A systems integrator sells complete observation outfits to fire services, border patrols and pipeline operators, with its own ground station, camera and catapult. It needs a small unmanned electric fixed-wing aircraft to put them in the air. Two people carry it by van and launch it from a track. It watches for hours and comes down in a clearing 60 m across among 10 m trees. The drive must be made safe on the ground without opening the body. A flat main battery must not prevent a safe landing.

The camera core is given: 96 × 76 × 68 mm, 560 g, with four M2.5 holes on a 53 mm circle in each side. The catapult grips two 8 mm necks under 12 mm heads, about 122 mm apart, pointing outward and 21° down.

The maker is a light-aircraft workshop. In house or at regular suppliers it has machining, sheet metal, woodwork, composites, plastics forming and moulding, casting, forging, additive work and electronics.

| Need | Target or limit |
|---|---|
| Volume | 100 a year |
| Span over everything | 3 m nominal, 3.4 m at most |
| Longest packed item | 1.65 m |
| Take-off mass | 9.5 kg; catapult limit 12 kg |
| Payload with its stabiliser | 1.5 kg |
| Endurance | 4 h on 22.2 V, at 170 W in cruise |
| Speed | 65 km/h cruise; stands 130 km/h in a descent |
| Camera view | 15° up to 100° down; 150° each way about the flight axis; 60°/s |
| Loads | 8 g launch, 4 g gust, 10 g at most on landing |
| Weather | rain; skin at 60 °C in the sun |
| Making cost | €7,000 without camera, radio, autopilot and battery |

**Design reasoning**

**What the van, the catapult and the clearing ask**

I size the structure for the catapult's 12 kg, not for the hoped-for 9.5 kg. A 4 g gust then asks 4 × 12 × 9.81 = 471 N of lift. The launch at 8 g puts 942 N into two lugs. Four hours at 170 W is 680 Wh, so I take a 22.2 V, 32 Ah pack: 710 Wh and 2.95 kg. That one lump decides the balance.

The camera wants the nose, so the propeller goes to the back. A tail would then need booms round a 356 mm propeller disc, with more joints to fit in the field and more for parachute lines to catch. I leave it off. A swept wing with a reflexed section and washout trims itself, and elevons toward its tips do the steering. The price is trim drag: I estimate 2° of up elevon at 18 m/s and 7° at 14 m/s. With the battery at x = 696 mm, the centre of gravity comes to about x 625 against a neutral point at 657. Rigid foam pads, three ahead of the pack and five behind, set this. Moving one shifts the centre of gravity by 10 × 2.95/10.9, about 3 mm. The pads also carry the launch: 231 N on 56 × 24 mm is 0.17 MPa.

The van case puts the wing joint at the root fairings, 205 mm from the centre. A panel measures about 1.47 m corner to corner. With 40% of the lift on each panel, 0.55 m out, the joint sees 188 × 0.55 = 104 N m. If the front joiner, a 20 × 17 mm tube, takes it all, the stress is 104,000/375 = 277 MPa. Aluminium 6061-T6 would be at its yield, so both joiners are carbon tube, and I ask for at least 500 MPa in bending. Outboard, two 10 × 2 mm carbon caps about 33 mm apart carry the spar at some 110 MPa.

**Skins that the price allows**

Laminated sandwich skins would be lightest. But body, covers, wings and winglets come to twelve skins. At my allowance of three hours' lay-up each, that is 36 hours, or about €1,800 of the €7,000. I form them from polycarbonate sheet instead, in minutes each, and accept the extra mass. Forming wants draft, no undercuts and a trim line that a router can reach. So the body splits at its widest line and the wing at its leading edge, with laps bonded behind the seams.

A 0.6 mm wing skin buckles easily, so foam stringers support it about every 25 mm. At 60 °C, where polycarbonate keeps a modulus of about 2,100 MPa, a panel then bears 4π² × 2,100/10.4 × (0.6/25)² = 4.6 MPa. I estimate 2.7 MPa from the sun. The gust adds 110 × 2,100/130,000 = 1.8 MPa, as the skin strains with the caps. Ribs, webs, bulkheads and trays are laser-cut 3 mm plywood, varnished, and slot together so that they space each other. Rib B is aluminium, because it hands the spar's load to the end of the front joiner.

The small curved frames, seats and fairings make 49 different shapes in nylon. Moulds at €3,000 each would add nearly €1,500 to every aircraft in the first year, so they are sintered from powder. That also lets bosses, ledges and wire ways grow out of the curved surfaces.

Each elevon has about 0.034 m² and a 73 mm chord. At 130 km/h and full throw, with a hinge coefficient of 0.25, it needs 0.25 × 800 × 0.034 × 0.073 = 0.5 N m. The servo gives 0.8 N m through a one-to-one linkage of threaded rod, so neutral can be set.

**A camera that turns in the nose**

A pan-and-tilt ball under the belly would see well but land first. I roll the whole turret about the flight axis and tilt the camera drum inside it. Direct-drive motors avoid gear play. Roll has 0.15 N m, which holds 1.5 kg at 10 mm off balance. Tilt has 0.08 N m, which holds the same mass at 5 mm. In a 4 g gust those offsets shrink to a quarter, so the turret must be balanced with care.

The roll bearings, 25 × 37 × 7 mm, stand 19 mm apart between centres. A 10 g landing puts 147 N at the tilt axis, 136 mm ahead of the front one. That gives 147 × 136/19 = 1,050 N on the rear bearing and 1,200 N on the front, against about 2,900 N static capacity. Collar and yoke arms are machined aluminium because their bearing and motor seats must share an axis. The collar hangs on rubber bushes to keep motor vibration out of the picture. Wires pass through both hollow axes, and a pin on the shaft meets a peg in the collar before they wind up.

**Getting down between trees**

A belly landing at a glide of 1 in 15 needs 150 m just to clear 10 m trees. So the aircraft stops its motor, folds its propeller and drops under a 6 m² parachute onto an airbag. With a drag coefficient of 1.4, which I ask of the canopy's supplier, it sinks at √(107/(0.6 × 6 × 1.4)) = 4.6 m/s. That leaves 115 J. Over 150 mm of bag the mean force is 115/0.15 + 107 = 870 N, about 8 g.

A small servo draws a steel pin from the hatch, and a sprung kicker lifts its front edge into the wind. At 120° a lug prises the hatch off its hinge pin, and it pulls the canopy out by a tether. The belly door has the same latch and hinge. A bridle leads the canopy's pull to the joiner sleeves and two bulkheads. A backup battery feeds autopilot, latches and blower. The arming plug, reached from outside, breaks the motor's supply.

**Drive, wires and building order**

An 800 W outrunner, wound for 400 rpm per volt, turns slowly enough to drive the folding propeller directly; a gearbox would only add noise. Scoops feed it air, which leaves by slots under the tail cone and through the firewall. Heavy leads run down the right wall and most signal leads down the left. Beside the parachute both lie behind smooth bay walls.

Bulkheads, trays and tail cone go into the open lower shell, then the upper shell closes it. Avionics sit on a tray that four screws free. The turret is built and bolted to its mount on the bench, then slides into the nose; its housing goes on last. In the field one screw locks each wing and a spring catch each winglet.

**Where it stands**

- Span: met, about 3.02 m over the winglets.
- Packed length: met, 1.47 m.
- Take-off mass: 9.5 kg missed. I estimate 10.9 kg, the price of formed sheet. The 12 kg limit holds. The skins must be laminated after all, for about €1,800 of lay-up: 2.1 m² at some 0.4 kg/m² weighs 0.8 kg instead of 1.8. The other 0.4 kg must come off the nylon and plywood, which the model still has at their full weight; where has to be worked out.
- Payload: the mounting is sized for 1.5 kg; the turret is still to be weighed.
- Endurance: missed by my estimate, and still to be tested. The pack covers 170 W for 4 h with 4% spare. With 30 W for electronics and 65% drive efficiency, 18 m/s asks a lift-to-drag ratio of 21. At 15 it flies about 3.1 h. Even 9.5 kg would need 21 × 9.5/10.9 = 18.3, so wing and body must also be redrawn for less drag, using the span left up to 3.4 m as far as the panels still pack within 1.65 m. Of 107/15 = 7.1 N of drag I put 2.4 N down to lift; 9.5 kg on the longer span would save about 1 N of it, but 170 W allows only 5.1 N in all. Whether a cleaner shape saves the other 1 N, and what the longer wing asks of joint and balance, has to be worked out.
- Cruise at 65 km/h: lift coefficient about 0.54 on 1.0 m²; to be tested.
- 130 km/h: servo torque suffices; flutter to be tested.
- View: met, with stops at 22.4° up, 112.4° down and 171.5° each way. The drives are rated at 90°/s; the rate under load is to be tested.
- Launch and gust: joiner and caps hold by calculation; a foam that bears the pads' 0.17 MPa has still to be chosen. The lugs fit the catapult: 8 mm necks under 12 mm heads, 122 mm apart, 21° down. Lugs, ribs and bonds to be tested.
- Landing: 8 g mean by calculation; the bag's vents must keep the peak under 10 g. A canopy that filled at once at 18 m/s would pull 0.6 × 18² × 6 × 1.4 = 1,630 N, or 15 g, so slower filling must be worked out with its supplier. So must the release height: 5 m/s of wind carries it over a metre for each metre it falls. Shock and drift within 60 m to be tested.
- Rain and sun: sills back the covers' seams; to be tested. The formed skin isn't shown to stay smooth, at 4.5 of its 4.6 MPa. The laminated skin has still to be calculated.
- Ground safety: met by the arming plug. Landing on the backup battery: not yet safe. It doesn't feed the wing servos, so with the main pack dead the aircraft can't steer to the clearing. It must feed them too, and its size be worked out for that; then to be tested.
- Volume: 100 a year asks 3,600 hours of lay-up; whether the workshop has them is still to be asked.
- Cost: not costed, which must be done before release. Laser-cut plywood and sintered nylon without moulds serve it; laminated skins take about €1,800 of it.

Two weak spots remain, the first by choice. Changing the battery means taking off the middle cover, with six screws, and the parachute hatch. The radio's heat sink relies on flight air, so long radio tests on still ground will run hot. Bare pins could then burn a hand, so the nylon panel round them carries a grille: its bars pass 2 mm above the pins and leave slots of 4.5 mm, too narrow for a finger. How the radio cools under it in flight, and what drag it adds, is to be tested. How long it may run on the ground has to be worked out, and a cut-out set to that.

**Too heavy, too thirsty and not yet safe on a flat battery**

The model that follows still has formed skins, the first wing and body, and wing servos that the backup battery doesn't feed. Changing these holds up its release, because the tools and a safe landing depend on it.

design.py (build123d, millimetres) builds the pieces and their assembly, and ends with product, the parts list, where each made piece names the folder of its shop programs. Its other words: bodies: what moves as one, the first standing still; joins: how the copies of a body hold; joints: a tree, each at 0 in the pose drawn; stops: copies that meet at the end of a range; loops: pins that close a linkage; followers: pushed along until they touch; springs: their two ends; cables: drawn only; order: each copy with the way it comes from, and how far; show: about six seconds of the product at work; stands: false if it is held, hung or bolted down; yearly: how many are made in a year; spec: the ratings, loads, sizes and flows of such a product; drives: what moves each axis; tools: tool points with their payload; balances: it walks, flies, swims or balances. Part 1 of 5:

FILE: design.py
"""Tailless electric observation aircraft: camera turret as its nose, pusher propeller, parachute and airbag.

x runs aft from the nose, y to the right wing, z up from the thrust axis. Paired pieces are drawn for the right side.
"""

import math
from bisect import bisect
from functools import cache

from build123d import *


AXIS_Z = 167.1  # thrust axis above the floor
RIGHT, LEFT, UPPER, LOWER = 1, -1, 1, -1
GLUE, BOND, SEAM = 0.15, 0.1, 0.4  # bond line under a skin, half the bond line between two skins, gap round a cover
PLY = 3  # ribs, webs, bulkheads and trays
DRAFT = 0.03
PILOT, CLEAR = 1.7, 2.4  # holes for the 2.2 tapping screws

WALL, MID = 1.0, 4  # MID: height of the widest line
HULL = [  # x, half width, top, bottom, fullness
    (197, 60.5, 60.5, -60.5, 2), (235, 61, 63, -61, 2.5), (290, 61, 67, -62, 3), (770, 61, 67, -62, 3),
    (970, 60, 67, -53, 3), (1085, 53, 61, -46, 2.8), (1160, 43, 46, -38, 2.5), (1250, 26, 27, -26, 2)]
NOSE_X, CONE_X, TAIL_X = HULL[0][0], 1085, HULL[-1][0]
COVER_X, COVER_Z = (206, 385, 752), 50  # forward and middle cover
HATCH_Z, HATCH_CORNER = 38, ((752, 49), (775, 58))  # sill of the parachute hatch, which runs on to the tail cone; x, y of its slanted front corner
LUG_X, LUG_ANGLE = (295, 402, 558, 730), 45
SILL_X, SILL_LAP, SILL_DEPTH = (236, 538.5, 749.4), (7, 5), 2.4  # rails under the covers' edges; their lap under the shell and under the cover
EAR_X, EAR_ANGLE = 228, 56
PANEL_X, PANEL_HALF = (300, 358), 27  # compass panel
PATCH_X, PATCH_HALF = (434, 510), 37  # chafe plate under the bridle
BRIDLE_EYES, BRIDLE_EYE = ((397, 69.5), (838, 13)), 6  # x, z of the forward eye and the two aft eyes; their bore
BRIDLE_Z, BRIDLE_TAB, BACKING, AFT_LINK_Y = (46, 13), 12, (28, 28), 42  # where their links pass bulkheads B and E
NOTCH, COVER_NOTCH, HATCH_NOTCH = 6, (408, 0), (767, 38)  # width; x of the end, y: open to the front, so the bridle comes free
MAST = [(52, 207, 274, 13), (64, 210, 269, 10.5), (78, 213, 266, 8.5), (118, 216, 265, 8), (160, 219, 264, 7.5)]  # z, front, back, half
AERIAL_X, MAST_SCREW_X, MAST_DOUBLER = 236, (223, 250), (215, 283, 3)  # doubler: from x, to x, thickness
SCOOP = [(1127, 59, 17), (1185, 46, 15), (1240, 26, 10)]  # x, outer y, half height
ARMING_X, SWITCH_AT = 1123, (425, -33)  # x and angle of the main switch, under the right wing root
OUTLET_X, OUTLET, OUTLET_ANGLES = 1219, (30, 7), (226, 248, 292, 314)  # cooling slots under the tail cone
TAIL_SKID = (1130, 1209, -41, 2.4)  # rib under the tail cone: from x, to x, its lower edge, thickness
SIDE_SCREW_AT = (868, 8)  # x and angle of a screw over the tip of each root fairing
DRAIN_X, DRAIN = (455, 565, 742, 836), 3
BELLY = [(199, 46, -62), (212, 49, -80), (230, 51, -99), (252, 52, -109), (278, 52, -113), (305, 52, -110), (350, 52, -99), (400, 52, -80), (440, 51, -65)]  # x, half width, bottom
BELLY_TOP, BELLY_N, BELLY_LEAN = -28, 3.6, 0.1
BELLY_WALL, BELLY_EDGE = 1.8, (-45, -54)  # nose and tail end in a blunt edge at these heights
DOOR_X = (266, 421)
CHEEK_Z, CHEEK, CHEEK_X, CHEEK_ANGLE = -18, 1, (208, 255), -38  # the belly nose's cheeks: top, thickness, screws
LAUNCH_ANGLE, RAIL = -32, (20, 12, 12, 7.5)  # catapult lugs; width and depth of their rails and of the channel

# Inside the body
# The battery sets the balance: centre of gravity at x 625, neutral point at 657, a margin of 8% of the mean chord of 377.
# Level flight takes 2 degrees of up elevon at 18 m/s and 7 at 14. Moving one of its pads shifts the centre of gravity by 3.
FRAME_X = (247, 385, 468.5, 586.5, 825.5)  # bulkheads
LAUNCH_X = BOARD_X = sum(FRAME_X[2:4]) / 2
TRAY_Z = (None, None, None, -54.5, -30)  # the bonded tray behind each bulkhead
TRAY_LINE = ((FRAME_X[3] + PLY / 2, 34.3), (780, 34.3), (FRAME_X[4] - PLY / 2, 31.3))  # x, y of the battery tray's edge
BAY_LINE, BAY_FRAME_X = ((FRAME_X[4] + PLY / 2, 47), (1050, 42), (1084.4, 34.5)), (890, 952, 1014)  # x, y of the parachute bay's wall; its formers
DUCT, DUCT_MOUTH = (3, -8, 17), (-26, -2)  # windows for the wires behind it, 10 wide for an XT60 plug: rim, low and high z; low and high z at bulkhead E
FLOOR_X, FLOOR_Z, KEEL_Y, FLOOR_WEB = (255, 280, 305, 367), -42, 22, 1.6  # frames over the airbag
BAG_BOLT_X, BAG_PLATE = (293, 354), (86, 58, 1.6)
FULL_BAG = (800, 280, 200)  # the airbag unrolls aft, and lies under the centre of gravity: it takes 115 J in 150 of stroke, at 5 kPa and 8 g
AVIONICS_Z, AVIONICS_HALF, LEDGE, LEDGE_HOLES = -20, 47, (9, 72, 7), (5, 30)
TAB, TAB_Y, WAY_Y = 22, 14, 48
BATTERY = (156, 78, 108, 14)  # length, width, height, edge radius
BATTERY_X, STRAP, STRAP_AT, STRAP_HALF = 696, (25, 0.8), 55, 29.5
BATTERY_PAD, BATTERY_PAD_Z, BATTERY_PADS = (56, 24, 10), -33, (3, 5)  # rigid foam; how many lie before and behind it
LEAD_SLOT = (16, 20)  # width and floor of the slot for the battery's leads
BOARD, BOARD_Z = (113, 78, 2.4), -30  # it lifts out between the sills
BOARD_HOLES = (FRAME_X[3] - FRAME_X[2] - PLY - 2 * LEDGE_HOLES[0], 2 * LEDGE_HOLES[1])
BOARD_PLUGS = {"avionics": (-15, 9), "switch": (-36, -1), "backup": (-28, -12), "battery": (-16, -24), "motor": (44, -24)}  # x, y on the board, whose x points forward
PLUG_POLES, SMALL_POLES, BACKUP_POLES, PLUG_HIGH = 7.2, 3.96, 2.5, 15  # XT60, VH and XH plugs: no lead fits another's socket
FUSE, FUSE_BODY, FUSE_AT, FUSE_BOLTS = (41, 12, 0.8), (16, 8), (14, -14), 30  # MIDI fuse: its blade, length and height of its body
FUSE_POST = (10, 8, 7)  # soldered M5 terminal: diameter, height, spigot
BLOWER, BLOWER_X, BLOWER_Z, BLOWER_EARS, BLOWER_EAR = (46, 18), 335, -52.5, 54, 2  # diameter, height
INTAKE, NOZZLE = 26, (14, 11, 29)  # on its axis; at its rim: outside, bore, length from the tangent
SPOUT_X, SPOUT, SPOUT_LENGTH = 294, 18, 18  # the duct's way down into the airbag
AUTOPILOT, AUTOPILOT_AT, AUTOPILOT_HOLES = (72, 50, 16), (340, -14), (62, 38)
SOCKET_X, SOCKET_Y = (-24, -8, 8, 24), 18
MODULES = {  # length, width, height, x, y; two M2.5 holes lie 6 from the ends
    "Turret controller": (40, 44, 10, 277, -20), "Air data sensor": (28, 20, 10, 275, 30), "Backup battery": (60, 26, 14, 345, 33)}
DAMPER = (8, 8, 4)  # diameter, length, stud
ESC, ESC_AT = (64, 34, 13), (1126, -22)
PARACHUTE, PARACHUTE_X = (228, 92, 82), 964
LATCH_AT, DOOR_LATCH_AT = (0, 52), (-15, -70)  # y, z of the pins
LATCH_SERVO, LATCH_SHAFT, LATCH_THROW, LATCH_TIP = (23, 26, 12), (-26, -13), 4, 12
KNUCKLE, CLAW = 3, 2.7  # CLAW: mouth of the knuckles of hatch and door, which let go of their 3 pins
LID_OPEN, PRISE = 120, (4.5, 8)  # there each meets a lug, from and to this radius; the hatch stays 70 clear of the propeller's disc
BOW_X = 1006
KICKER_AT, KICK, KICKER_GUIDE = (FRAME_X[4] + 16, LATCH_AT[0], 58.5), 16, 12  # underside of its head, in line with the latch pin; stroke, length of its guide
COIL = (8, 0.7, 14, 38, 16)  # hatch spring, 9.6 N when shut: outside, wire, turns, free and fitted length

# It is bonded in its forming tools, which set the washout, and cured at 40 C, so that the skins stay taut on the carbon caps.
# No panel is wider than 25: it bears 5.1 MPa, where sun at 60 C gives 2.7 and a 4 g gust 1.3 more
SKIN, THICK, REFLEX = 0.6, 0.0475, 0.09
ROOT, TIP = (205, 335, 22, 746, MID), (1420, 940, 11, 1171, 18)  # y, leading x, z, trailing x, z
STUB = [  # root fairing: y, leading x, trailing x, half thickness above, below
    (52, 204, 879, 32, 31), (60, 223, 863, 29.5, 30), (68, 239, 846, 27.5, 29), (80, 256, 821, 25, 27.5), (100, 274, 780, 22, 25),
    (116, 285, 748, 20.8, 23.5), (130, 294, 734, 20.2, 22.3), (165, 314, 739, 19.6, 20.6), (205, 335, 746, 19.5, 19.5)]
STUB_RIB_Y = 79
JOINERS = ((453, 21, 20, 17), (598, 13, 12, 10))  # x, z, diameter, bore
SLEEVE_WALL, JOINER_END = 1, 372  # all sleeves are bonded while they sit on one pair of master joiners, which sets their pitch
RIB_Y = (207.3, 368, 550, 735, 923, 1123, 1196, 1398, 1418)  # F and G flank the servo
SPAR_U, HINGE_U, REAR_WEB, TENON = 0.35, 0.73, 5, 8  # shares of the chord; REAR_WEB: ahead of the hinge line; the spar's tenon in the tip rib
WIRE_U = (0.683, 0.67)  # inboard, and from the servo on
AT_SERVO, AT_TIP = (RIB_Y[5] - 2.2, RIB_Y[6] + 2.2), 1388
STRINGERS = [(0.105, 378, AT_TIP), (0.185, 371, AT_TIP), (0.265, 371, AT_TIP), (0.435, 216, AT_TIP), (0.506, 216, AT_SERVO[0]), (0.577, 216, AT_SERVO[0]), (0.648, 224, AT_SERVO[0]),
             (0.719, 216, 920), (0.79, 216, 920), (0.861, 216, 920), (0.932, 216, 920), (0.527, AT_SERVO[1], AT_TIP), (0.619, AT_SERVO[1], AT_TIP)]  # share of the chord, from y, to y
ROOT_WEB_X, ROOT_WEB = (391, 416, 440.5, 465.5, 490, 515), 0.9
CUFF, CUFF_ALONG, WIRE_SLOT = (12, 0.5), (12, 1351), (8, 5)  # lap behind the leading edge's seam: depth, wall; its ends; way through the ribs
CAP = (10, 2)
LOCK = (416, 216, 23, 10)  # x, y of the screw, z, diameter of the dowel
PLUG, PLUG_X, PLUG_Z = (18, 8), 619, 11
PROBE_Y, PROBE_D, PROBE_X = 175, 6, (255, 340)
SINK_AT, SINK_BASE, SINK_PINS, SINK_PITCH, SINK_PIN = (531, -143), (76, 104, 3), (9, 13), 6.5, (3.5, 11)
SINK_DEPTH, SINK_BOLTS, SINK_PANEL, SINK_GASKET = 6.5, (64, 94), (108, 110), (66, 90.6, 1.5)
SINK_GRILLE, SINK_TIES = (2, 2, 3), (-10, 10)  # gap over the pins, width and height of the bars; x of the two ties across them
SINK_SCREWS = [(s * x, y) for s in (-1, 1) for x, ys in ((49, (-50, 0, 50)), (42, (-26, 26))) for y in ys]
RADIO, RADIO_BAY, RADIO_PORT_X = (60, 80, 13), (88, 108), (-12, 0, 12)  # ports: aerial, video, autopilot
GPS_AT, GPS_CAP = (367, 162, 33), 60  # z: the pad under the cap
GPS, GPS_POSTS = (36, 10), (-1, 22.5)
ELEVON_Y, ELEVON_RANGE, ELEVON_SKIN = (928, 1393), 20, 0.8
HINGE_AT, HINGE, HINGE_DEPTH = (45, 232, 450), (16, 14, 1.5), 2.4  # along the hinge line; leaf width, length, knuckle radius
HINGE_PEG, HINGE_PEG_X = (2, 5), (-7.7, 10.6)  # a peg through each leaf lies behind the web that the leaf passes
HORN_AT, HORN, SERVO_AT, SERVO_TILT = 250, (8, -20), (-50, -11), 6
SERVO, SERVO_BAY = (30, 34, 10), (-18, -43, 32, 6)
SEAT_BACK, SEAT_WALL = 33, 1.2  # the wall behind the servo; the one before it lies against stringer D
ROD_D, ROD_BEND, PUSHROD_THREAD = 2, 3, 38
CLEVIS = (16, 5.2, 5, 6)  # length from its pin, width, height, depth of its fork

# Winglet: a sintered elbow and a formed blade
BEND_R, BEND_LEAD, BEND_ANGLE, BEND_Z, TOE = 40, 12, 80, 14.5, 5.5
FIN_SKIN = 0.8
FIN_WEB_U, FIN_WIRE_U = (0.015, 0.07, 0.3, 0.55, 0.8), 0.42  # front and back of the nose bar, then the webs
FIN = ((0, 1000, 1196, 7.4), (238, 1269, 1354, 4.6))  # along the blade, leading x, trailing x, half thickness
FIN_CAP, LAMP_Y, LAMP_U = 4, (204, 230), (0.14, 0.82)
PIN_X, PIN_Z, PIN = (990, 1070), 15.5, (5, 40)
TIP_PLUG, TIP_PLUG_X = (10, 6), 1038
CATCH_X, CATCH_Y, CATCH_STRIP, CATCH_HOLES = 972, (1406, 1427), (8, 0.3), (2.7, 4.8)  # y of its stud and of its foot; width, thickness
CATCH_PAD, CATCH_BENDS, CATCH_ENDS, CATCH_RADIUS = 1.5, ((4, -4), (25, 34)), (4, 8), 1.3  # bends: from the foot, angle; lengths of heel and thumb tab
SKID_AT, SKID = (982, 1438, 5), (34, 10)

# Turret
TILT_X, TILT_POSE = 71, 27
TURRET, TURRET_WALL = (78, 75, 2.5), 1.2  # half width, half height, fullness
CAP_X, CAP_SCREW_X, CAP_ANGLES = (147, 159.4), 152.5, (48, 132, 228, 312)
CAP_SEAT = 2.2  # thickness of the cap under the housing's screws
CAP_RIB, HOUSING_RIB = (40.5, 2, 9), (44, 1.2, 55)  # y, thickness, height; y, thickness, inner radius
SLOT_HALF, SLOT_TOP, SLOT_END = 27, 64, 132
DRUM_HALF, DRUM_GAP, WINDOW, WINDOW_R, PURGE_ANGLE = 40, 2.2, (36, 2), 70, 80
BEZEL = (46, 11, 2.5, 2.5)  # raised rim round the window: size, corner radius, width, height
CAMERA, AXLE_BOLTS, AXLE_FLANGE, LENS_R = (96, 76, 68), 53, (59, 2), 61.5  # the bolts lie outside the yoke's bosses, where a driver reaches them
STOP_SLEEVE, SEALING_WASHER = (5, 2.7, 7), (4.8, 2.5, 0.5)
DRUM_SEAL, DRUM_SEAL_Y, LID_SPIGOT = (123, 4), 28.3, 14  # O-ring: bore, cord
LID_SCREW_AT, LID_SCREWS = (66.4, 34), 6  # radius and y of the screws round the lid's rim
TILT_BEARING, TILT_MOTOR = (12, 21, 5), (38, 21, 8)  # 6801; stator outside, bore, length
ARM_Y, ARM_HALF, ARM_THICK, ARM_BOSS, PLATE_X = 46, 22, 5, (44, 16), (152, 158)
ARM_BOLT_Z, ARM_PIN_Z, ARM_PIN, FLANGE_BOLTS, CAP_BOLTS, LEAD_IN = 14, 19, (2.5, 10), 35, (30, 10), 0.5
COLLAR_X, COLLAR_D, HUB_X, LIP_GAP = (162, 194), 119, 232, 0.8
ROLL_BEARING, ROLL_MOTOR = (25, 37, 7), (50, 36, 10)  # 6805; stator outside, bore, length
ROLL_BEARING_X, SHAFT_D, SHAFT_BORE, SHAFT_END = (204, 223), 28, 18, 240
MOUNT, MOUNT_X = (27, 37), (200, 204)  # y, z of the four isolators; faces of the plate that they grip
MOUNT_D, MOUNT_END, MOUNT_SCREW_X, MOUNT_ANGLES = 110, 214, 209, (70, 110)  # the plate's pilot in the nose frame, the end of its lugs, its two upper screws
BUSH, NOSE_SEAL = (16, 10, 7, 0.8), (115, 100, 5.5)  # rubber bush: flange, neck, bore, squeeze; foam ring behind the collar
ROLL_PIN, ROLL_PIN_AT, ROLL_PEG = (4, 28), (181.5, 10.1), (34, 6, 12)  # end stop: pin in the shaft, its x and inner radius; radius, diameter and length of the peg
BEARING_TIGHT, BEARING_SLIP, BEARING_PLAY = 0.008, 0.012, 0.03  # tilt axles k5; roll shaft g5, clamped by its nut; the outer rings lie in retaining compound
ENCODER_BOLTS, WIRE_HOLE, LINER = 58, (-41, 10), 0.6  # LINER: wall of the sleeves that keep the wires off the hollow shafts

# Propeller
MOTOR_X, MOTOR_D, MOTOR_BOLTS, FIREWALL_D = (1188, 1240), 42, 25, 46
FIREWALL_ANGLES, FIREWALL_SCREW_X = (30, 150, 210, 330), 1246
TUNNEL_X, TUNNEL_HALF, TUNNEL_Z = (1187, 1229), 5.8, -23.2  # keeps the phase leads off the bell
YOKE_X, YOKE, YOKE_SLOT = 1254, (56, 16, 12), (14, 8.2, 9.5)  # length, width, thickness; slot from radius, width, depth
PIVOT_X, PIVOT_R, PROP_POSE, PROP_RAKE = 1261, 22, 21, 19
BLADE = [(6, 7.4, 80, 6.6), (16, 9.5, 60, 5.4), (34, 22, 42, 3.6), (60, 29, 30, 2.8), (90, 27, 22, 2.2), (120, 20, 17, 1.6), (145, 12, 14, 1.1), (156, 5, 13, 0.8)]  # from the pivot, chord, angle, thickness
SPINNER, SPINNER_THREAD, TOMMY = (22, 18), 9, (3, 11)  # TOMMY: diameter and height of the hole for a bar


# ---------------------------------------------------------------- surfaces


def through(rows, s):
    """The row at s on smooth curves through rows, which run on straight beyond their ends."""
    last = len(rows) - 1
    rate = lambda i: [(b - a) / (rows[i + 1][0] - rows[i][0]) for a, b in zip(rows[i], rows[i + 1])]
    slope = lambda i: rate(min(i, last - 1)) if i in (0, last) else [2 * p * q / (p + q) if p * q > 0 else 0 for p, q in zip(rate(i - 1), rate(i))]
    if not rows[0][0] < s < rows[last][0]:
        end = 0 if s <= rows[0][0] else last
        return [v + p * (s - rows[end][0]) for v, p in zip(rows[end], slope(end))][1:]
    k = bisect([r[0] for r in rows], s) - 1
    h = rows[k + 1][0] - rows[k][0]
    t = (s - rows[k][0]) / h
    return [(1 + 2 * t) * (1 - t) ** 2 * a + t * (1 - t) ** 2 * h * p + t * t * (3 - 2 * t) * b + t * t * (t - 1) * h * q
            for a, b, p, q in zip(rows[k], rows[k + 1], slope(k), slope(k + 1))][1:]


def steps(a, b, count):
    return [a + (b - a) * k / count for k in range(count + 1)]


def polar(r, angle):
    return r * math.cos(math.radians(angle)), r * math.sin(math.radians(angle))


def loop(*runs):
    """A closed wire: each list of points is a spline, each single point a corner, and lines join them."""
    runs = [r if isinstance(r, list) else [r] for r in runs]
    edges = []
    for run, after in zip(runs, runs[1:] + runs[:1]):
        if len(run) > 1:
            edges.append(Edge.make_spline(run, parameters=list(range(len(run)))))
        if (after[0] - run[-1]).length > 1e-6:
            edges.append(Edge.make_line(run[-1], after[0]))
    return Wire(edges)


def slab(x0, x1, y0=-300, y1=300, z0=-200, z1=200):
    return Solid.make_box(x1 - x0, y1 - y0, z1 - z0, Plane((x0, y0, z0)))


def peg(plane, d, z0, z1):
    return Solid.make_cylinder(d / 2, z1 - z0, plane.offset(z0))


def along(axis, *origin):
    return Plane(origin, x_dir=(0, 1, 0) if axis[0] else (1, 0, 0), z_dir=axis)


def inside(plane, x=0, y=0, z=0, z_dir=(0, 0, 1), x_dir=(1, 0, 0)):
    """A plane given in the coordinates of another."""
    way = lambda v: plane.x_dir * v[0] + plane.y_dir * v[1] + plane.z_dir * v[2]
    return Plane(plane.origin + way((x, y, z)), x_dir=way(x_dir), z_dir=way(z_dir))


def other_hand(shape):
    return shape.mirror(Plane.XZ)


def oval(half, high, n, angle, lean=0):
    """A point across and up on a superellipse whose sides lean in."""
    c, s = polar(1, angle)
    r = (abs(c) ** n + abs(s) ** n) ** (-1 / n)
    return (half - lean * abs(high * r * s)) * r * c, high * r * abs(s)


def hull_point(x, angle, depth=0):
    """On the body, or depth under its skin. The angle runs from the right side over the top."""
    here, on = through(HULL, x), through(HULL, x + 1)
    k = 1 if angle % 360 <= 180 else 2
    half = here[0] - depth * math.hypot(1, on[0] - here[0])
    high = here[k] - MID - depth * math.copysign(1, here[k]) * math.hypot(1, on[k] - here[k])
    y, z = oval(half, high, here[3], angle, DRAFT)
    return Vector(x, y, MID + z)


def on_hull(x, angle):
    aft = hull_point(x + 0.5, angle) - hull_point(x - 0.5, angle)
    return Plane(hull_point(x, angle), x_dir=aft, z_dir=(hull_point(x, angle + 0.5) - hull_point(x, angle - 0.5)).cross(aft))


def arch(x, side, depth):
    return [hull_point(x, side * a, depth) for a in steps(0, 180, 20)]


def stations(x0, x1):
    return steps(x0, x1, max(round((x1 - x0) / 12), 4))


@cache
def hull(depth, x0, x1):
    return Solid.make_loft([loop(arch(x, UPPER, depth), arch(x, LOWER, depth)[::-1]) for x in stations(x0, x1)])


def skirt(point, side, way):
    """Where a wall ends that runs on past the parting, with its draft."""
    z = -22 if side == UPPER else 38
    return Vector(point.X, point.Y, z) + Vector(way) * abs(z - point.Z) * 2 * DRAFT


@cache
def half_hull(side, depth, x0, x1):
    rims = [arch(x, side, depth) for x in stations(x0, x1)]
    return Solid.make_loft([loop(a, skirt(a[-1], side, (0, -1, 0)), skirt(a[0], side, (0, 1, 0))) for a in rims])


def belly_point(x, angle, depth=0):
    here, on = through(BELLY, x), through(BELLY, x + 1)
    y, z = oval(here[0] - depth, here[1] - BELLY_TOP + depth * math.hypot(1, on[1] - here[1]), BELLY_N, angle, BELLY_LEAN)
    return Vector(x, y, BELLY_TOP + z)


def belly(depth, x0, x1):
    return Solid.make_loft([loop([belly_point(x, a, depth) for a in steps(0, 180, 16)]) for x in steps(x0, x1, max(round((x1 - x0) / 7), 4))])


CHORD = [(1 - math.cos(a)) / (1 - math.cos(2.5)) for a in steps(0, 2.5, 20)]  # shares of the chord, close at the nose


def swell(u):
    """NACA four-digit thickness, 1 at its greatest."""
    return 2.969 * math.sqrt(u) - 1.26 * u - 3.516 * u ** 2 + 2.843 * u ** 3 - 1.036 * u ** 4


def foil(u, y, side, x0, z0, x1, z1, half, edge, reflex=REFLEX):
    camber = (x1 - x0) * reflex * u * (1 - u) * (0.85 - u)
    return Vector(x0 + (x1 - x0) * u, y, z0 + (z1 - z0) * u + camber + side * (half * swell(u) + edge * u))


def wing(u, y, side):
    x0, z0, x1, z1 = through((ROOT, TIP), y)
    return foil(u, y, side, x0, z0, x1, z1, THICK * (x1 - x0), SKIN) + Vector(0, 0, side * BOND)


def ramp(x):
    """Height of the parting along the root fairing's leading edge."""
    return through(((STUB[0][1], MID), ROOT[1:3]), x)[0]


def stub(u, y, side):
    x0, x1, above, below = through(STUB, y)
    return foil(u, y, side, x0, ramp(x0), x1, MID, above if side == UPPER else below, WALL)


def fin(u, y, side):
    x0, x1, half = through(FIN, y)
    return foil(u, y, side, x0, 0, x1, 0, half, FIN_SKIN, 0) + Vector(0, 0, side * BOND)


def normal(surface, u, y, side):
    p = surface(u, y, side)
    return (surface(u + 1e-5, y, side) - p).cross(surface(u, y + 0.1, side) - p).normalized() * side


def under(surface, u, y, side, depth):
    """The point of the same section that lies depth under the surface."""
    n = normal(surface, u, y, side)
    n = Vector(n.X, 0, n.Z if u else 0)
    return surface(u, y, side) - n * (depth / n.length ** 2)


def share(surface, x, y):
    front, back = surface(0, y, UPPER).X, surface(1, y, UPPER).X
    return (x - front) / (back - front)


def height(surface, x, y, side, depth=0):
    u = share(surface, x, y)
    return surface(u, y, side).Z - depth / normal(surface, u, y, side).Z


def on_skin(surface, x, y, side=UPPER):
    u = share(surface, x, y)
    n = normal(surface, u, y, side)
    return Plane(surface(u, y, side), x_dir=(n.Z * side, 0, -n.X * side), z_dir=n)


def core(surface, depth, spans):
    """What fills the section, depth under both skins, through spans (y, front x, back x)."""
    face = lambda y, x0, x1, side: [Vector(x, y, height(surface, x, y, side, depth)) for x in (x0 + (x1 - x0) * f ** 1.5 for f in steps(0, 1, 12))]
    return Solid.make_loft([loop(face(*s, UPPER), face(*s, LOWER)[::-1]) for s in spans])


def span(surface, y, u0, u1):
    return y, surface(u0, y, UPPER).X, surface(u1, y, UPPER).X


def nose(surface, depth, reach, ys):
    """What fills the leading edge, depth under both skins, as far back as reach."""
    def section(y):
        last = share(surface, surface(0, y, UPPER).X + reach, y)
        upper, lower = ([under(surface, last * f ** 1.7, y, side, depth) for f in steps(0, 1, 7)] for side in (UPPER, LOWER))
        return loop([*upper[:0:-1], (upper[0] + lower[0]) / 2, *lower[1:]])
    return Solid.make_loft([section(y) for y in ys], ruled=len(ys) == 2)


def crescent(surface, y, side, wall, frame=Plane.XY):
    """The section of one skin, a little past its trailing edge."""
    return loop([frame.to_local_coords(surface(u * 1.01, y, side)) for u in CHORD],
                [frame.to_local_coords(under(surface, u ** 0.8 * 1.01, y, side, wall)) for u in CHORD[::-1]])


@cache
def fairing(side, depth):
    """The right root fairing's upper or lower half, or the room in it, which runs on past its edges."""
    sections = []
    for y in steps(STUB[0][0] - 3 * bool(depth), ROOT[0] + 10, 18):
        top = [under(stub, u, y, side, depth) for u in CHORD]
        tail = [top[-1] + Vector(16, 0, -1.5 * side)] if depth else []
        sections.append(loop(top, *tail, skirt((tail or top)[-1], side, (bool(depth), 0, 0)), skirt(top[0], side, (-2, 0, 0))))
    return Solid.make_loft(sections)


def rooms(side):
    """The room under a body shell."""
    return [half_hull(side, WALL, NOSE_X - 10, CONE_X + 10), fairing(side, WALL), other_hand(fairing(side, WALL))]


def turret_section(depth, angles):
    half, high, n = TURRET
    return [(y, math.copysign(z, math.sin(math.radians(a)))) for a in angles for y, z in [oval(half - depth, high - depth, n, a)]]


def turret_front(depth, arc=360):
    """The turret's section turned about the tilt axis, which is y."""
    rim = Edge.make_spline([Vector(0, y, -z) for y, z in turret_section(depth, steps(0, 180, 24))], [(0, 0, -1), (0, 0, 1)])
    return Solid.revolve(Face(Wire([rim, Edge.make_line(rim @ 1, rim @ 0)])), arc, Axis.Y)


def turret_ring(x, depth):
    return Wire([Edge.make_spline([Vector(x, y, z) for y, z in turret_section(depth, steps(0, 360, 48)[:-1])], periodic=True)])


# ---------------------------------------------------------------- places


def flat_across(y):
    """For a rib: its x is aft and its y up."""
    return Plane((0, y, 0), x_dir=(1, 0, 0), z_dir=(0, -1, 0))


def skin_frame(side):
    """A wing skin lies on its leading edge, and just clears the plate at its trailing edge; x runs with its spar."""
    front, way = wing(0, ROOT[0], side), wing(0, TIP[0], side) - wing(0, ROOT[0], side)
    tail = wing(1, ROOT[0] if side == UPPER else TIP[0], side) - Vector(0, 0, side * (SKIN + 0.3))
    up = (tail - front).cross(way) * side
    return Plane(front, x_dir=up.cross(web_frame(SPAR_U).z_dir) * side, z_dir=up)


def web_frame(u):
    """For a spar web: x outboard along it, y up."""
    start, way = wing(u, ROOT[0], UPPER), wing(u, TIP[0], UPPER) - wing(u, ROOT[0], UPPER)
    return Plane((start.X, start.Y, 0), x_dir=(way.X, way.Y, 0), z_dir=(way.Y, -way.X, 0))


def rear_u(y):
    """Where the rear web lies, which runs parallel to the hinge line."""
    return share(wing, wing(HINGE_U, y, UPPER).X - REAR_WEB / web_frame(HINGE_U).x_dir.Y, y)


def wire_x(y):
    return wing(WIRE_U[y >= RIB_Y[5]], y, UPPER).X


def cap_point(y, side):
    """On the face of a spar cap that lies toward the web."""
    frame = web_frame(SPAR_U)
    ends = []
    for end in (ROOT[0], TIP[0]):
        p = wing(SPAR_U, end, side)
        edges = [p + frame.z_dir * k * CAP[0] for k in (-0.5, 0, 0.5)]
        ends.append((end, p.X, side * (min(side * height(wing, e.X, e.Y, side, SKIN + GLUE) for e in edges) - CAP[1])))
    x, z = through(ends, y)
    return Vector(x, y, z)


def cap_frame(side):
    start, way = cap_point(SPAR_Y[0], side), cap_point(TIP[0], side) - cap_point(ROOT[0], side)
    return Plane(start + Vector(0, 0, side * CAP[1] / 2), x_dir=way, z_dir=web_frame(SPAR_U).z_dir.cross(way))


def hinge_point(y):
    return wing(HINGE_U, y, UPPER) - Vector(0, 0, HINGE_DEPTH)


def elevon_frame():
    """y outboard along the hinge line, x aft in the plane of the elevon's upper skin."""
    way, middle = hinge_point(ELEVON_Y[1]) - hinge_point(ELEVON_Y[0]), sum(ELEVON_Y) / 2
    up = (wing(1, middle, UPPER) - wing(HINGE_U, middle, UPPER)).cross(way)
    return Plane(hinge_point(ELEVON_Y[0]), x_dir=way.cross(up), z_dir=up)


def elevon_under():
    """The mid-plane of the elevon's lower skin."""
    face = HINGE_DEPTH - ELEVON_SKIN - BOND
    tail = [ELEVON.from_local_coords((p.X, p.Y, face - ELEVON_SKIN / 2)) for p in (ELEVON.to_local_coords(wing(1, y, UPPER)) for y in ELEVON_Y)]
    front = wing(HINGE_U, sum(ELEVON_Y) / 2, LOWER) + Vector(0, 0, ELEVON_SKIN / 2)
    up = (tail[0] - front).cross(tail[1] - tail[0])
    return Plane(tail[0], x_dir=(tail[1] - tail[0]).cross(up), z_dir=up)


def leaf_frame(s):
    """A hinge's fixed leaf points forward, under the wing's upper skin."""
    tip = ELEVON.from_local_coords((-HINGE[1], s, 0))
    way = Vector(tip.X, tip.Y, height(wing, tip.X, tip.Y, UPPER, SKIN + GLUE) - HINGE[2]) - ELEVON.from_local_coords((0, s, 0))
    up = ELEVON.y_dir.cross(way)
    return Plane(ELEVON.from_local_coords((0, s, 0)), x_dir=ELEVON.y_dir.cross(up), z_dir=up)


def bend_frame(angle):
    """Across the winglet's elbow: y along the span, z toward the inside of the bend."""
    c, s = polar(1, angle)
    return Plane((0, TIP[0] + BEND_LEAD + BEND_R * s, BEND_Z + BEND_R * (1 - c)), x_dir=(1, 0, 0), z_dir=(0, -s, c))


def latch_frame(x, at):
    return Plane((x, *at))


def on_cap(angle):
    """A screw's seat on the turret's rear cap."""
    (y, z), (y0, z0), (y1, z1) = turret_section(1.6, (angle, angle - 0.5, angle + 0.5))
    return Plane((CAP_SCREW_X, y, z), x_dir=(1, 0, 0), z_dir=(0, z1 - z0, y0 - y1))


def radial(x, angle, r):
    return Plane((x, *polar(r, angle)), x_dir=(1, 0, 0), z_dir=(0, *polar(1, angle)))


def corners(length, width):
    return [(sx * length / 2, sy * width / 2) for sx in (-1, 1) for sy in (-1, 1)]


X, Y, Z = (1, 0, 0), (0, 1, 0), (0, 0, 1)
FORWARD, INBOARD, DOWN = (-1, 0, 0), (0, -1, 0), (0, 0, -1)
SPAR_Y = (RIB_Y[0] + 5, RIB_Y[-1] - 4)
REAR_Y = (RIB_Y[4] + 3, RIB_Y[-1] - 2.2)
ELEVON = elevon_frame()
ELEVON_TOP, ELEVON_UNDER = ELEVON.offset(HINGE_DEPTH - ELEVON_SKIN / 2), elevon_under()
ELEVON_WEB_X, ELEVON_RIB_Y = 8, (ELEVON_Y[0] + 3, ELEVON_Y[1] - 3)
SERVO_FRAME = inside(ELEVON, SERVO_AT[0], HORN_AT, SERVO_AT[1], (-math.sin(math.radians(SERVO_TILT)), 0, math.cos(math.radians(SERVO_TILT))),
                     (math.cos(math.radians(SERVO_TILT)), 0, math.sin(math.radians(SERVO_TILT))))
HORN_EYE = ELEVON.from_local_coords((HORN[0], HORN_AT, HORN[1]))
ARM_WAY = HORN_EYE - ELEVON.from_local_coords((0, HORN_AT, 0))  # servo arm and horn make a parallelogram
ARM_EYE = SERVO_FRAME.origin + ARM_WAY
SERVO_ARM = Plane(SERVO_FRAME.origin, x_dir=ARM_WAY, z_dir=ARM_WAY.cross(ELEVON.y_dir))
PUSHROD = Plane(ARM_EYE, x_dir=HORN_EYE - ARM_EYE, z_dir=(HORN_EYE - ARM_EYE).cross(ELEVON.y_dir))
ROD_LENGTH = (HORN_EYE - ARM_EYE).length
TOED = inside(Plane((FIN[0][2], 0, 0)).rotated((0, -TOE, 0)), -FIN[0][2])  # the blade turns out about its trailing edge
FIN_FRAME = Plane(Location(bend_frame(BEND_ANGLE)) * Location(TOED))
CUFF_WAY = wing(0, TIP[0], UPPER) - wing(0, ROOT[0], UPPER)
CUFF_FRAME = Plane(wing(0, ROOT[0], UPPER), x_dir=CUFF_WAY, z_dir=Vector(Z).cross(CUFF_WAY))  # x along the leading edge, z forward
CATCH_STUD = on_skin(wing, CATCH_X, CATCH_Y[0])
CATCH_FOOT = inside(CATCH_STUD, 0, CATCH_Y[1] - CATCH_Y[0], CATCH_PAD, x_dir=INBOARD)
SINK_TOP = on_skin(stub, SINK_AT[0], -SINK_AT[1])
SINK = Plane((SINK_TOP.origin.X, SINK_AT[1], SINK_TOP.origin.Z), x_dir=SINK_TOP.x_dir, z_dir=SINK_TOP.x_dir.cross(Vector(Y))).offset(-SINK_DEPTH)
SINK_SEATS = [Plane((p.origin.X, -p.origin.Y, p.origin.Z), z_dir=(p.z_dir.X, -p.z_dir.Y, p.z_dir.Z))
              for p in (on_skin(stub, SINK_AT[0] + x, -SINK_AT[1] + y) for x, y in SINK_SCREWS)]
RADIO_SEATS = [inside(SINK, *p, -SINK_BASE[2] - 2.5, DOWN) for p in corners(*SINK_BOLTS)]
SINK_WINDOW = [n * SINK_PITCH + 1 for n in SINK_PINS]
GPS_SEATS = [on_skin(stub, GPS_AT[0] + GPS_POSTS[0], GPS_AT[1] + s * GPS_POSTS[1], LOWER) for s in (1, -1)]
PROBE_Z = stub(0, PROBE_Y, UPPER).Z
LUGS = [p for x in LUG_X for p in (on_hull(x, LUG_ANGLE), inside(on_hull(x, 180 - LUG_ANGLE), x_dir=FORWARD))]
EARS = [on_hull(EAR_X, a) for a in (EAR_ANGLE, 180 - EAR_ANGLE)]
PANEL_SEATS = [on_hull(x, a) for x in (PANEL_X[0] + 5, PANEL_X[1] - 5) for a in (70, 110)]
SIDE_SEATS = [on_hull(SIDE_SCREW_AT[0], a) for a in (SIDE_SCREW_AT[1], 180 - SIDE_SCREW_AT[1])]
PATCH_SEATS = [on_hull(sum(PATCH_X) / 2, a) for a in (62, 118)]
LAUNCH = [on_hull(LAUNCH_X, LAUNCH_ANGLE), inside(on_hull(LAUNCH_X, 180 - LAUNCH_ANGLE), x_dir=FORWARD)]
LEDGES = [Plane((FRAME_X[k] + s * PLY / 2, 0, z), x_dir=(s, 0, 0), z_dir=Z) for k, s, z in zip(range(4), (1, -1, 1, -1), (AVIONICS_Z - PLY / 2,) * 2 + (BOARD_Z,) * 2)]
LEDGE_SEATS = [inside(p, LEDGE_HOLES[0], s * LEDGE_HOLES[1]) for p in LEDGES for s in (1, -1)]
CHEEK_SEATS = [on_hull(x, a) for x in CHEEK_X for a in (CHEEK_ANGLE, 180 - CHEEK_ANGLE)]
MOUNT_SEATS = [on_hull(MOUNT_SCREW_X, a).offset(-2.8) for a in MOUNT_ANGLES] + CHEEK_SEATS[:2]
MOUNT_LUGS = [p.offset(MOUNT_D / 2 - 0.2 - math.hypot(p.origin.Y, p.origin.Z)) for p in MOUNT_SEATS]
BOARD_FRAME = Plane((BOARD_X, 0, BOARD_Z), x_dir=FORWARD, z_dir=Z)
FUSE_HOLES = [(FUSE_AT[0] + s * FUSE_BOLTS / 2, FUSE_AT[1]) for s in (-1, 1)]
BLOWER_FRAME, SPOUT_FRAME = Plane((BLOWER_X, 0, BLOWER_Z)), Plane((SPOUT_X, 0, BLOWER_Z))
NOZZLE_OFF = (BLOWER[0] - NOZZLE[0]) / 2
NOZZLE_ANGLE = 180 - math.degrees(math.asin(NOZZLE_OFF / (BLOWER_X - SPOUT_X)))
NOZZLE_FRAME = Plane((*polar(NOZZLE_OFF, NOZZLE_ANGLE + 90), BLOWER[1] / 2), x_dir=Z, z_dir=(*polar(1, NOZZLE_ANGLE), 0))  # on the blower; it points at the spout
BAG_BOLTS = [(x, s * KEEL_Y) for x in BAG_BOLT_X for s in (RIGHT, LEFT)]
BAG_Z = -61.5  # top of the inserts in the airbag's plate
BOW_SEAT = on_hull(BOW_X, 90).offset(-5.2)
HATCH_HINGE = on_hull(CONE_X + KNUCKLE + 0.6, 90)
LEAF_SEAT = on_hull(CONE_X - 17, 90)
DOOR_HINGE = Plane(belly_point(DOOR_X[1], 90), x_dir=belly_point(DOOR_X[1] + 1, 90) - belly_point(DOOR_X[1], 90),
                   z_dir=Vector(Y).cross(belly_point(DOOR_X[1] + 1, 90) - belly_point(DOOR_X[1], 90)))
DOOR_EYE = inside(DOOR_HINGE, -14, 0, -3.6, Y)  # for its tether
LATCHES = [latch_frame(FRAME_X[-1] - PLY / 2, LATCH_AT), latch_frame(DOOR_X[0] - PLY, DOOR_LATCH_AT)]
LATCH_SCREWS = [(7, -12), (33, -12)]  # y, z from the pin
LATCH_ARM_Y, LATCH_ANGLE = 6, math.degrees(math.atan2(LATCH_THROW, -LATCH_SHAFT[1]))
DRUM = Plane((TILT_X, 0, 0)).rotated((0, -TILT_POSE, 0))
PROP = Plane((PIVOT_X, 0, 0), x_dir=X, z_dir=(0, *polar(1, 90 - PROP_POSE)))  # z along the upper blade
BLADES = [inside(PROP, z=s * PIVOT_R, z_dir=(0, 0, s)) for s in (1, -1)]
FIREWALL_SEATS = [radial(FIREWALL_SCREW_X, a, FIREWALL_D / 2 + 2) for a in FIREWALL_ANGLES]
ARMING, SWITCH = on_hull(ARMING_X, 90), on_hull(*SWITCH_AT)


# ---------------------------------------------------------------- body


def shell(side):
    """One half of the centre body with both root fairings."""
    parting = [(NOSE_X, MID), (STUB[0][1], MID), (ROOT[1] + 5, ramp(ROOT[1] + 5)), (STUB[-1][2] - 26, MID), (CONE_X, MID)]
    with BuildPart() as part:
        add([half_hull(side, 0, NOSE_X - 10, CONE_X + 10), fairing(side, 0), other_hand(fairing(side, 0))])
        with BuildSketch(Plane.XZ):
            Polygon(*[(x, z + side * BOND) for x, z in parting], (CONE_X, side * 90), (NOSE_X, side * 90), align=None)
        extrude(amount=ROOT[0] - SEAM / 2, both=True, mode=Mode.INTERSECT)
        for room in rooms(side):
            add(room, mode=Mode.SUBTRACT)
        add([peg(along(X, 0, s * PROBE_Y, PROBE_Z), PROBE_D, PROBE_X[0], PROBE_X[1] - 7) for s in (RIGHT, LEFT)], mode=Mode.SUBTRACT)
    return part.part


def hatch_corners(gap):
    """What the hatch's slanted front corners leave to the shell."""
    (x0, y0), (x1, y1) = HATCH_CORNER
    with BuildPart() as part:
        with BuildSketch(Plane.XY.offset(HATCH_Z - 1)):
            Polygon((x0, y0 - gap), (x1, y1 - gap), (x0, y1), align=None)
            mirror(about=Plane.XZ)
        extrude(amount=20)
    return part.solids()


def make_upper_shell():
    with BuildPart() as part:
        add(shell(UPPER))
        add(slab(COVER_X[0], HATCH_CORNER[1][0], -70, 70, COVER_Z).fuse(slab(COVER_X[2], CONE_X + 1, -70, 70, HATCH_Z).cut(*hatch_corners(0))).clean(), mode=Mode.SUBTRACT)
        with BuildSketch(Plane.XY):
            with Locations(SINK_AT):
                RectangleRounded(*SINK_PANEL, 3)
            with Locations(GPS_AT[:2]):
                Circle(GPS_CAP / 2)
        extrude(amount=60, mode=Mode.SUBTRACT)
        add([peg(seat, CLEAR, -3, 3) for seat in SIDE_SEATS], mode=Mode.SUBTRACT)
    return part.part


LATCH_LEAD = on_hull(FRAME_X[0] - 9, 288)
LOWER_HOLES = [(on_hull(SPOUT_X, 270), SPOUT + 1), (LATCH_LEAD, 10), (SWITCH, 6.2), *((seat, 5.2) for seat in LAUNCH), *((seat, 2.9) for seat in CHEEK_SEATS), *((seat, CLEAR) for seat in GPS_SEATS),
               *((along(DOWN, *p, BAG_Z), 3.4) for p in BAG_BOLTS), *((on_hull(x, 270), DRAIN) for x in DRAIN_X)]


def make_lower_shell():
    with BuildPart() as part:
        add(shell(LOWER))
        add([peg(seat, d, -4, 4) for seat, d in LOWER_HOLES], mode=Mode.SUBTRACT)  # blower spout, latch lead, switch, lugs, screws and drains
        with BuildSketch(Plane.XY.offset(MID)):  # the radio comes out here
            with Locations(SINK_AT):
                RectangleRounded(*RADIO_BAY, 3)
        extrude(amount=-40, mode=Mode.SUBTRACT)
    return part.part


def lining(outer, inner, x0, x1):
    """The layer of the body between two depths."""
    return hull(outer, x0 - 4, x1 + 4).cut(hull(inner, x0 - 6, x1 + 6)) & slab(x0, x1)


def cover(x0, x1, sill, holes, notch=None):
    with BuildPart() as part:
        add(half_hull(UPPER, 0, x0 - 4, x1 + 4))
        add(slab(x0, x1, z0=sill + GLUE), mode=Mode.INTERSECT)
        add(half_hull(UPPER, WALL, x0 - 10, x1 + 10), mode=Mode.SUBTRACT)
        add([peg(seat, d, -4, 4) for seat, d in holes], mode=Mode.SUBTRACT)
        if notch:
            with BuildSketch(Plane.XY.offset(sill)):
                SlotCenterPoint((x0, notch[1]), (notch[0] - NOTCH / 2, notch[1]), NOTCH)
            extrude(amount=40, mode=Mode.SUBTRACT)
    return part.part


MIDDLE_COVER = (COVER_X[1] + SEAM / 2, COVER_X[2] - SEAM, COVER_Z, [(s, 2.9) for s in LUGS[2:] + PATCH_SEATS], COVER_NOTCH)
HATCH = (COVER_X[2] + SEAM, CONE_X - SEAM / 2, HATCH_Z, [(LEAF_SEAT, 2.9), (on_hull(COVER_X[2] + 16, 90), 2.9)], HATCH_NOTCH)


def make_middle_cover():
    return cover(*MIDDLE_COVER)


def make_cover_bow():
    """Bonded under the middle cover's aft end; its lip backs the seam to the hatch"""
    seam, low = COVER_X[2] - SEAM, COVER_Z + SILL_LAP[1] + 0.5
    with BuildPart() as part:
        add(lining(WALL + GLUE, WALL + 2, seam - 12, seam + 3) & slab(0, TAIL_X, z0=low))
        add([lining(0, WALL + SEAM, seam, seam + 4), slab(seam, seam + 4, HATCH_NOTCH[1] - NOTCH, 70)], mode=Mode.SUBTRACT)
    return part.part


def make_parachute_hatch():
    with BuildPart() as part:
        add(cover(*HATCH))
        add(hatch_corners(SEAM), mode=Mode.SUBTRACT)
    return part.part


def plan(x0, x1, half, radius):
    """A rounded outline seen from above, as a prism."""
    with BuildPart() as part:
        with BuildSketch(Plane((0.5 * (x0 + x1), 0, 30))):
            RectangleRounded(x1 - x0, 2 * half, radius)
        extrude(amount=50)
    return part.part


def make_forward_cover():
    x0, x1 = COVER_X[0] + SEAM, COVER_X[1] - SEAM / 2
    with BuildPart() as part:
        add(cover(x0, x1, COVER_Z, [(s, 2.9) for s in EARS + LUGS[:2]]))
        add(hull(WALL / 2, x0, x1).cut(hull(2 * WALL + GLUE, x0 - 2, x1 + 2)) & plan(PANEL_X[0] - 2, PANEL_X[1] + 2, PANEL_HALF + 2, 5))
        add([peg(seat, 5.5, -7, -1.6) for seat in PANEL_SEATS])
        add(plan(*PANEL_X, PANEL_HALF, 3).cut(hull(WALL + GLUE, x0 - 1, x1 + 1)), mode=Mode.SUBTRACT)
        add(plan(PANEL_X[0] + 9, PANEL_X[1] - 9, PANEL_HALF - 5, 3), mode=Mode.SUBTRACT)
        add([peg(seat, PILOT, -8, 0) for seat in PANEL_SEATS], mode=Mode.SUBTRACT)
        add(lining(WALL / 2, MAST_DOUBLER[2], *MAST_DOUBLER[:2]) & slab(0, TAIL_X, z0=COVER_Z + SILL_LAP[1] + 0.5).cut(*(slab(0, EAR_X + 8, *y) for y in ((23, 70), (-70, -23)))))
        add(slab(MAST_SCREW_X[0] - 5, MAST_SCREW_X[1] + 5, -5, 5, MAST_PAD, 70) & hull(WALL / 4, x0, x1))
        add([peg(along(Z, x, 0, 50), d, 0, 20) for x, d in ((MAST_SCREW_X[0], CLEAR), (MAST_SCREW_X[1], CLEAR), (AERIAL_X, 6.4))], mode=Mode.SUBTRACT)
    return part.part


def make_compass_panel():
    with BuildPart() as part:
        add(lining(0, WALL, *PANEL_X))
        add(plan(PANEL_X[0] + SEAM, PANEL_X[1] - SEAM, PANEL_HALF - SEAM, 3), mode=Mode.INTERSECT)
        add([peg(seat, CLEAR, -3, 3) for seat in PANEL_SEATS], mode=Mode.SUBTRACT)
    return part.part


PATCH_TOP = 0.95


def make_chafe_plate():
    with BuildPart() as part:
        add(lining(-PATCH_TOP, -GLUE, PATCH_X[0] - 1, PATCH_X[1] + 1))
        add(plan(*PATCH_X, PATCH_HALF, 6), mode=Mode.INTERSECT)
        add([peg(seat, 2.9, -3, 3) for seat in PATCH_SEATS], mode=Mode.SUBTRACT)
    return part.part


MAST_PAD = 58.5


def mast_section(z, inset):
    x0, x1, half = through(MAST, z)
    side = lambda s: [Vector(x0 + inset + (x1 - x0 - 4 * inset) * u, s * ((half - inset) * swell(u * 0.93) + 0.01), z) for u in CHORD[::2]]
    return loop(side(-1)[:0:-1] + [Vector(x0 + inset, 0, z)] + side(1)[1:])

def make_mast():
    with BuildPart() as part:
        add(Solid.make_loft([mast_section(z, 0) for z in (52, 58, 64, 71, 80, 92, 108, 125, 142, MAST[-1][0])]))
        add(Solid.make_loft([mast_section(z, 1.1) for z in (74, 82, 92, 108, 125, 142, MAST[-1][0] - 1.2)]), mode=Mode.SUBTRACT)
        add(hull(-0.05, NOSE_X, HULL[2][0]), mode=Mode.SUBTRACT)
        add([peg(along(Z, x, 0, 50), d, 0, h) for x, d, h in ((MAST_SCREW_X[0], PILOT, 21), (MAST_SCREW_X[1], PILOT, 21), (AERIAL_X, 6.2, 28))], mode=Mode.SUBTRACT)
    return part.part


def sill(x0, x1, hand=RIGHT):
    """Bonded under the shell's edge; the covers lap over it, so rain runs off, and are screwed to it"""
    seats = [seat for seat in LUGS[::2] if x0 < seat.origin.X < x1]
    with BuildPart() as part:
        add(slab(x0, x1, 30, 70, COVER_Z - SILL_LAP[0], COVER_Z + SILL_LAP[1]))
        add(hull(SILL_DEPTH, x0 - 6, x1 + 6), mode=Mode.SUBTRACT)
        add([peg(seat, 6.6, -6, 0) for seat in seats])
        add(hull(WALL + 2 * BOND, x0 - 4, x1 + 4), mode=Mode.INTERSECT)
        add([peg(seat, 3.5, -8, 0) for seat in seats], mode=Mode.SUBTRACT)
        if hand == LEFT:
            mirror(about=Plane.XZ, mode=Mode.REPLACE)
    return part.part


def make_right_forward_sill():
    return sill(*SILL_X[:2])


def make_left_forward_sill():
    return sill(*SILL_X[:2], LEFT)


AFT_SILL_X = sum(LUG_X[2:]) / 2
AFT_SILLS = [Plane((AFT_SILL_X, 0, 0)), Plane((AFT_SILL_X, 0, 0), x_dir=FORWARD, z_dir=Z)]


def make_aft_sill():
    return home(sill(2 * AFT_SILL_X - SILL_X[2], SILL_X[2]), AFT_SILLS[0])


BAY_WALL, HATCH_LAP_Z = 0.9, HATCH_Z - 8


def window_y(x):
    """Inner and outer edge of the way behind the parachute bay's wall."""
    return through(BAY_LINE[:2], x)[0] + BAY_WALL, hull_point(x, 0, WALL + DUCT[0]).Y


def bay_wall(hand):
    """Makes a closed box of the parachute bay's side: smooth to the canopy, with the wires behind it, a seat for the hatch and a lap behind the shells' seam"""
    x0, x1, low, (front, y0) = SILL_X[2] + 2 * BOND, CONE_X - 12.5, HULL[3][3], BAY_LINE[0]
    with BuildPart() as part:
        add([slab(x0, x1, 30, 70, HATCH_LAP_Z, HATCH_Z + SILL_LAP[1]), slab(STUB[0][2], x1, 30, 70, MID - 7, MID + 7), slab(SIDE_SCREW_AT[0] - 5, BAY_FRAME_X[0], 30, 70, MID + 4, HATCH_Z)])
        add(hull(WALL + 1.2, x0 - 6, x1 + 6), mode=Mode.SUBTRACT)
        add(peg(SIDE_SEATS[0], 5.5, -6.5, 0))  # its screw draws the shell onto the lap while the bond cures
        for line, width, z in (([(front + BOND, y0), *BAY_LINE[1:]], BAY_WALL, low), ([(x0, y0), (front + BOND, y0), *BAY_LINE[1:]], 25, HATCH_Z - 1.2)):  # wall and ledge
            with BuildSketch(Plane.XY.offset(z)):
                Polygon(*line, *[(x, y + width) for x, y in line[::-1]], align=None)
            extrude(amount=HATCH_Z - z, dir=Z)
        add([slab(x - 0.5, x + 0.5, window_y(x)[0] - 0.5, 70, low, HATCH_Z).cut(slab(x0, x1, 0, window_y(x)[1], *DUCT[1:])) for x in BAY_FRAME_X])
        add(hull(WALL + GLUE, x0 - 4, x1 + 4) & slab(x0, x1), mode=Mode.INTERSECT)
        add(peg(SIDE_SEATS[0], PILOT, -7, 0), mode=Mode.SUBTRACT)
        if hand == LEFT:
            mirror(about=Plane.XZ, mode=Mode.REPLACE)
    return part.part


def make_right_bay_wall():
    return bay_wall(RIGHT)


def make_left_bay_wall():
    return bay_wall(LEFT)


def home(shape, frame):
    """The shape about its own origin, which is that frame."""
    with BuildPart() as part:
        add(shape.transform_shape(frame.forward_transform))
    return part.part


def make_launch_pad():
    """A channel between bulkheads C and D that takes the catapult lug's load, and keeps the wires off its stud and nut"""
    width, depth, channel, floor = RAIL
    half = LAUNCH_X - FRAME_X[2] - PLY / 2 - BOND
    with BuildPart() as part:
        add(block(LAUNCH[0], -half, half, -width / 2, width / 2, -depth, 1))
        add(hull(WALL + GLUE, *FRAME_X[2:4]), mode=Mode.INTERSECT)
        add([block(LAUNCH[0], -half, half, -channel / 2, channel / 2, -depth, -floor), peg(LAUNCH[0], 5.3, -depth, 0)], mode=Mode.SUBTRACT)
    return home(part.part, LAUNCH[0])


def turned(profile):
    """A body of revolution about z from (radius, z) corners."""
    with BuildPart() as part:
        with BuildSketch(Plane.XZ):
            Polygon(*profile, align=None)
        revolve(axis=Axis.Z)
    return part.part


LAUNCH_LUG = [(0, -11.8), (2, -11.8), (2.5, -11.3), (2.5, 0), (7, 0), (7, 2), (4, 2), (4, 10), (6, 10), (6, 12), (0, 12)]


def make_launch_lug():
    return turned(LAUNCH_LUG)


MOUNTS = corners(2 * MOUNT[0], 2 * MOUNT[1])


BUSH_ROOM, SEAL_X = BUSH[0] + 1.5, NOSE_X + 1  # round a bush's flange; the land of the foam ring


def make_nose_frame():
    """A ring bonded into the nose; the turret's mount slides into its bore"""
    x0, x1, r = MOUNT_X[0], EAR_X + 7, MOUNT_D / 2 + 0.2
    with BuildPart() as part:
        add(lining(WALL + GLUE, WALL + 2.8, x0, x1))
        with BuildSketch(Plane.XZ):  # leaves two gusseted ears for the cover's screws
            Polygon((MOUNT_END, -70), (x1 + 1, -70), (x1 + 1, 38), (MOUNT_END, 12), align=None)
        extrude(amount=70, both=True, mode=Mode.SUBTRACT)
        add(slab(MOUNT_END, x1 + 1, -24, 24), mode=Mode.SUBTRACT)
        add(hull(WALL + 0.8, NOSE_X, EAR_X) & slab(x0, MOUNT_END))
        with BuildSketch(Plane.XY):
            Polygon((x0, 0), (x0, r + LEAD_IN), (x0 + LEAD_IN, r), (MOUNT_END, r), (MOUNT_END, 0), align=None)
        revolve(axis=Axis.X, mode=Mode.SUBTRACT)
        add([peg(seat, 6.6, -6, -1.8) for seat in EARS])
        add([peg(seat, 3.5, -6.5, 0) for seat in EARS] + [peg(seat, 2.9, -9, 1) for seat in MOUNT_SEATS] + [peg(seat, 5.2, 0, 4) for seat in MOUNT_SEATS[:2]], mode=Mode.SUBTRACT)
        add(mount_key(0.2), mode=Mode.SUBTRACT)
    return part.part


def mount_key(play):
    return slab(SEAL_X + 1, MOUNT_X[0] + 2.5 + play, -3 - play, 3 + play, -MOUNT_D / 2 - 2 - play, 1 - MOUNT_D / 2)


def make_turret_mount():
    """Bolted to the turret on the bench, by a pair of rubber bushes at each of four bolts; four screws from outside hold its lugs in the nose frame"""
    r = MOUNT_D / 2
    across_plate = lambda y, z, d: peg(along(X, 0, y, z), d, MOUNT_X[0] - 1, MOUNT_X[1] + 1)
    with BuildPart() as part:
        add([slab(SEAL_X, MOUNT_X[1]), *(block(lug, -9, 7, -4.2, 4.2, -5.5, 1) for lug in MOUNT_LUGS)])
        with BuildSketch(Plane.XY):  # flange, pilot and lead-in
            Polygon((SEAL_X, 0), (SEAL_X, NOSE_SEAL[0] / 2), (MOUNT_X[0], NOSE_SEAL[0] / 2), (MOUNT_X[0], r), (MOUNT_END - 1, r), (MOUNT_END, r - 1), (MOUNT_END, 0), align=None)
        revolve(axis=Axis.X, mode=Mode.INTERSECT)
        add(mount_key(0))
        add([peg(along(X, 0, *p), d, NOSE_X, MOUNT_X[0]) for p, d in (((0, 0), NOSE_SEAL[1]), *((p, BUSH_ROOM) for p in MOUNTS))], mode=Mode.SUBTRACT)
        add([peg(lug, 3.5, -6, 1) for lug in MOUNT_LUGS] + [across_plate(*p, BUSH[1]) for p in MOUNTS], mode=Mode.SUBTRACT)
        add([across_plate(0, 0, ROLL_MOTOR[0] + 12), across_plate(0, WIRE_HOLE[0], 13), *(across_plate(*polar(42, a), 14) for a in (0, 90, 180))], mode=Mode.SUBTRACT)
    return part.part


def make_nose_seal():
    """Soft foam: it closes the turret's sway gap against rain"""
    with BuildSketch() as face:
        Circle(NOSE_SEAL[0] / 2)
        Circle(NOSE_SEAL[1] / 2, mode=Mode.SUBTRACT)
        with Locations(*MOUNTS):
            Circle(BUSH_ROOM / 2, mode=Mode.SUBTRACT)
    return plate(face.sketch, NOSE_SEAL[2])


def plate(sketch, thickness):
    """A flat piece about its mid-plane."""
    with BuildPart() as part:
        extrude(sketch, amount=thickness / 2, both=True)
    return part.part


WAYS = [  # lightening holes and cable ways of each bulkhead: y, z, width, height
    [(0, -36, 68, 16)],
    [(0, 12, 88, 38), (0, -41, 56, 18)],
    *([*holes, (WAY_Y, 0, 13, 40), (-WAY_Y, 0, 13, 40)] for holes in ([(0, 14, 56, 52)], [])),
    [(0, 6, 44, 30)]]
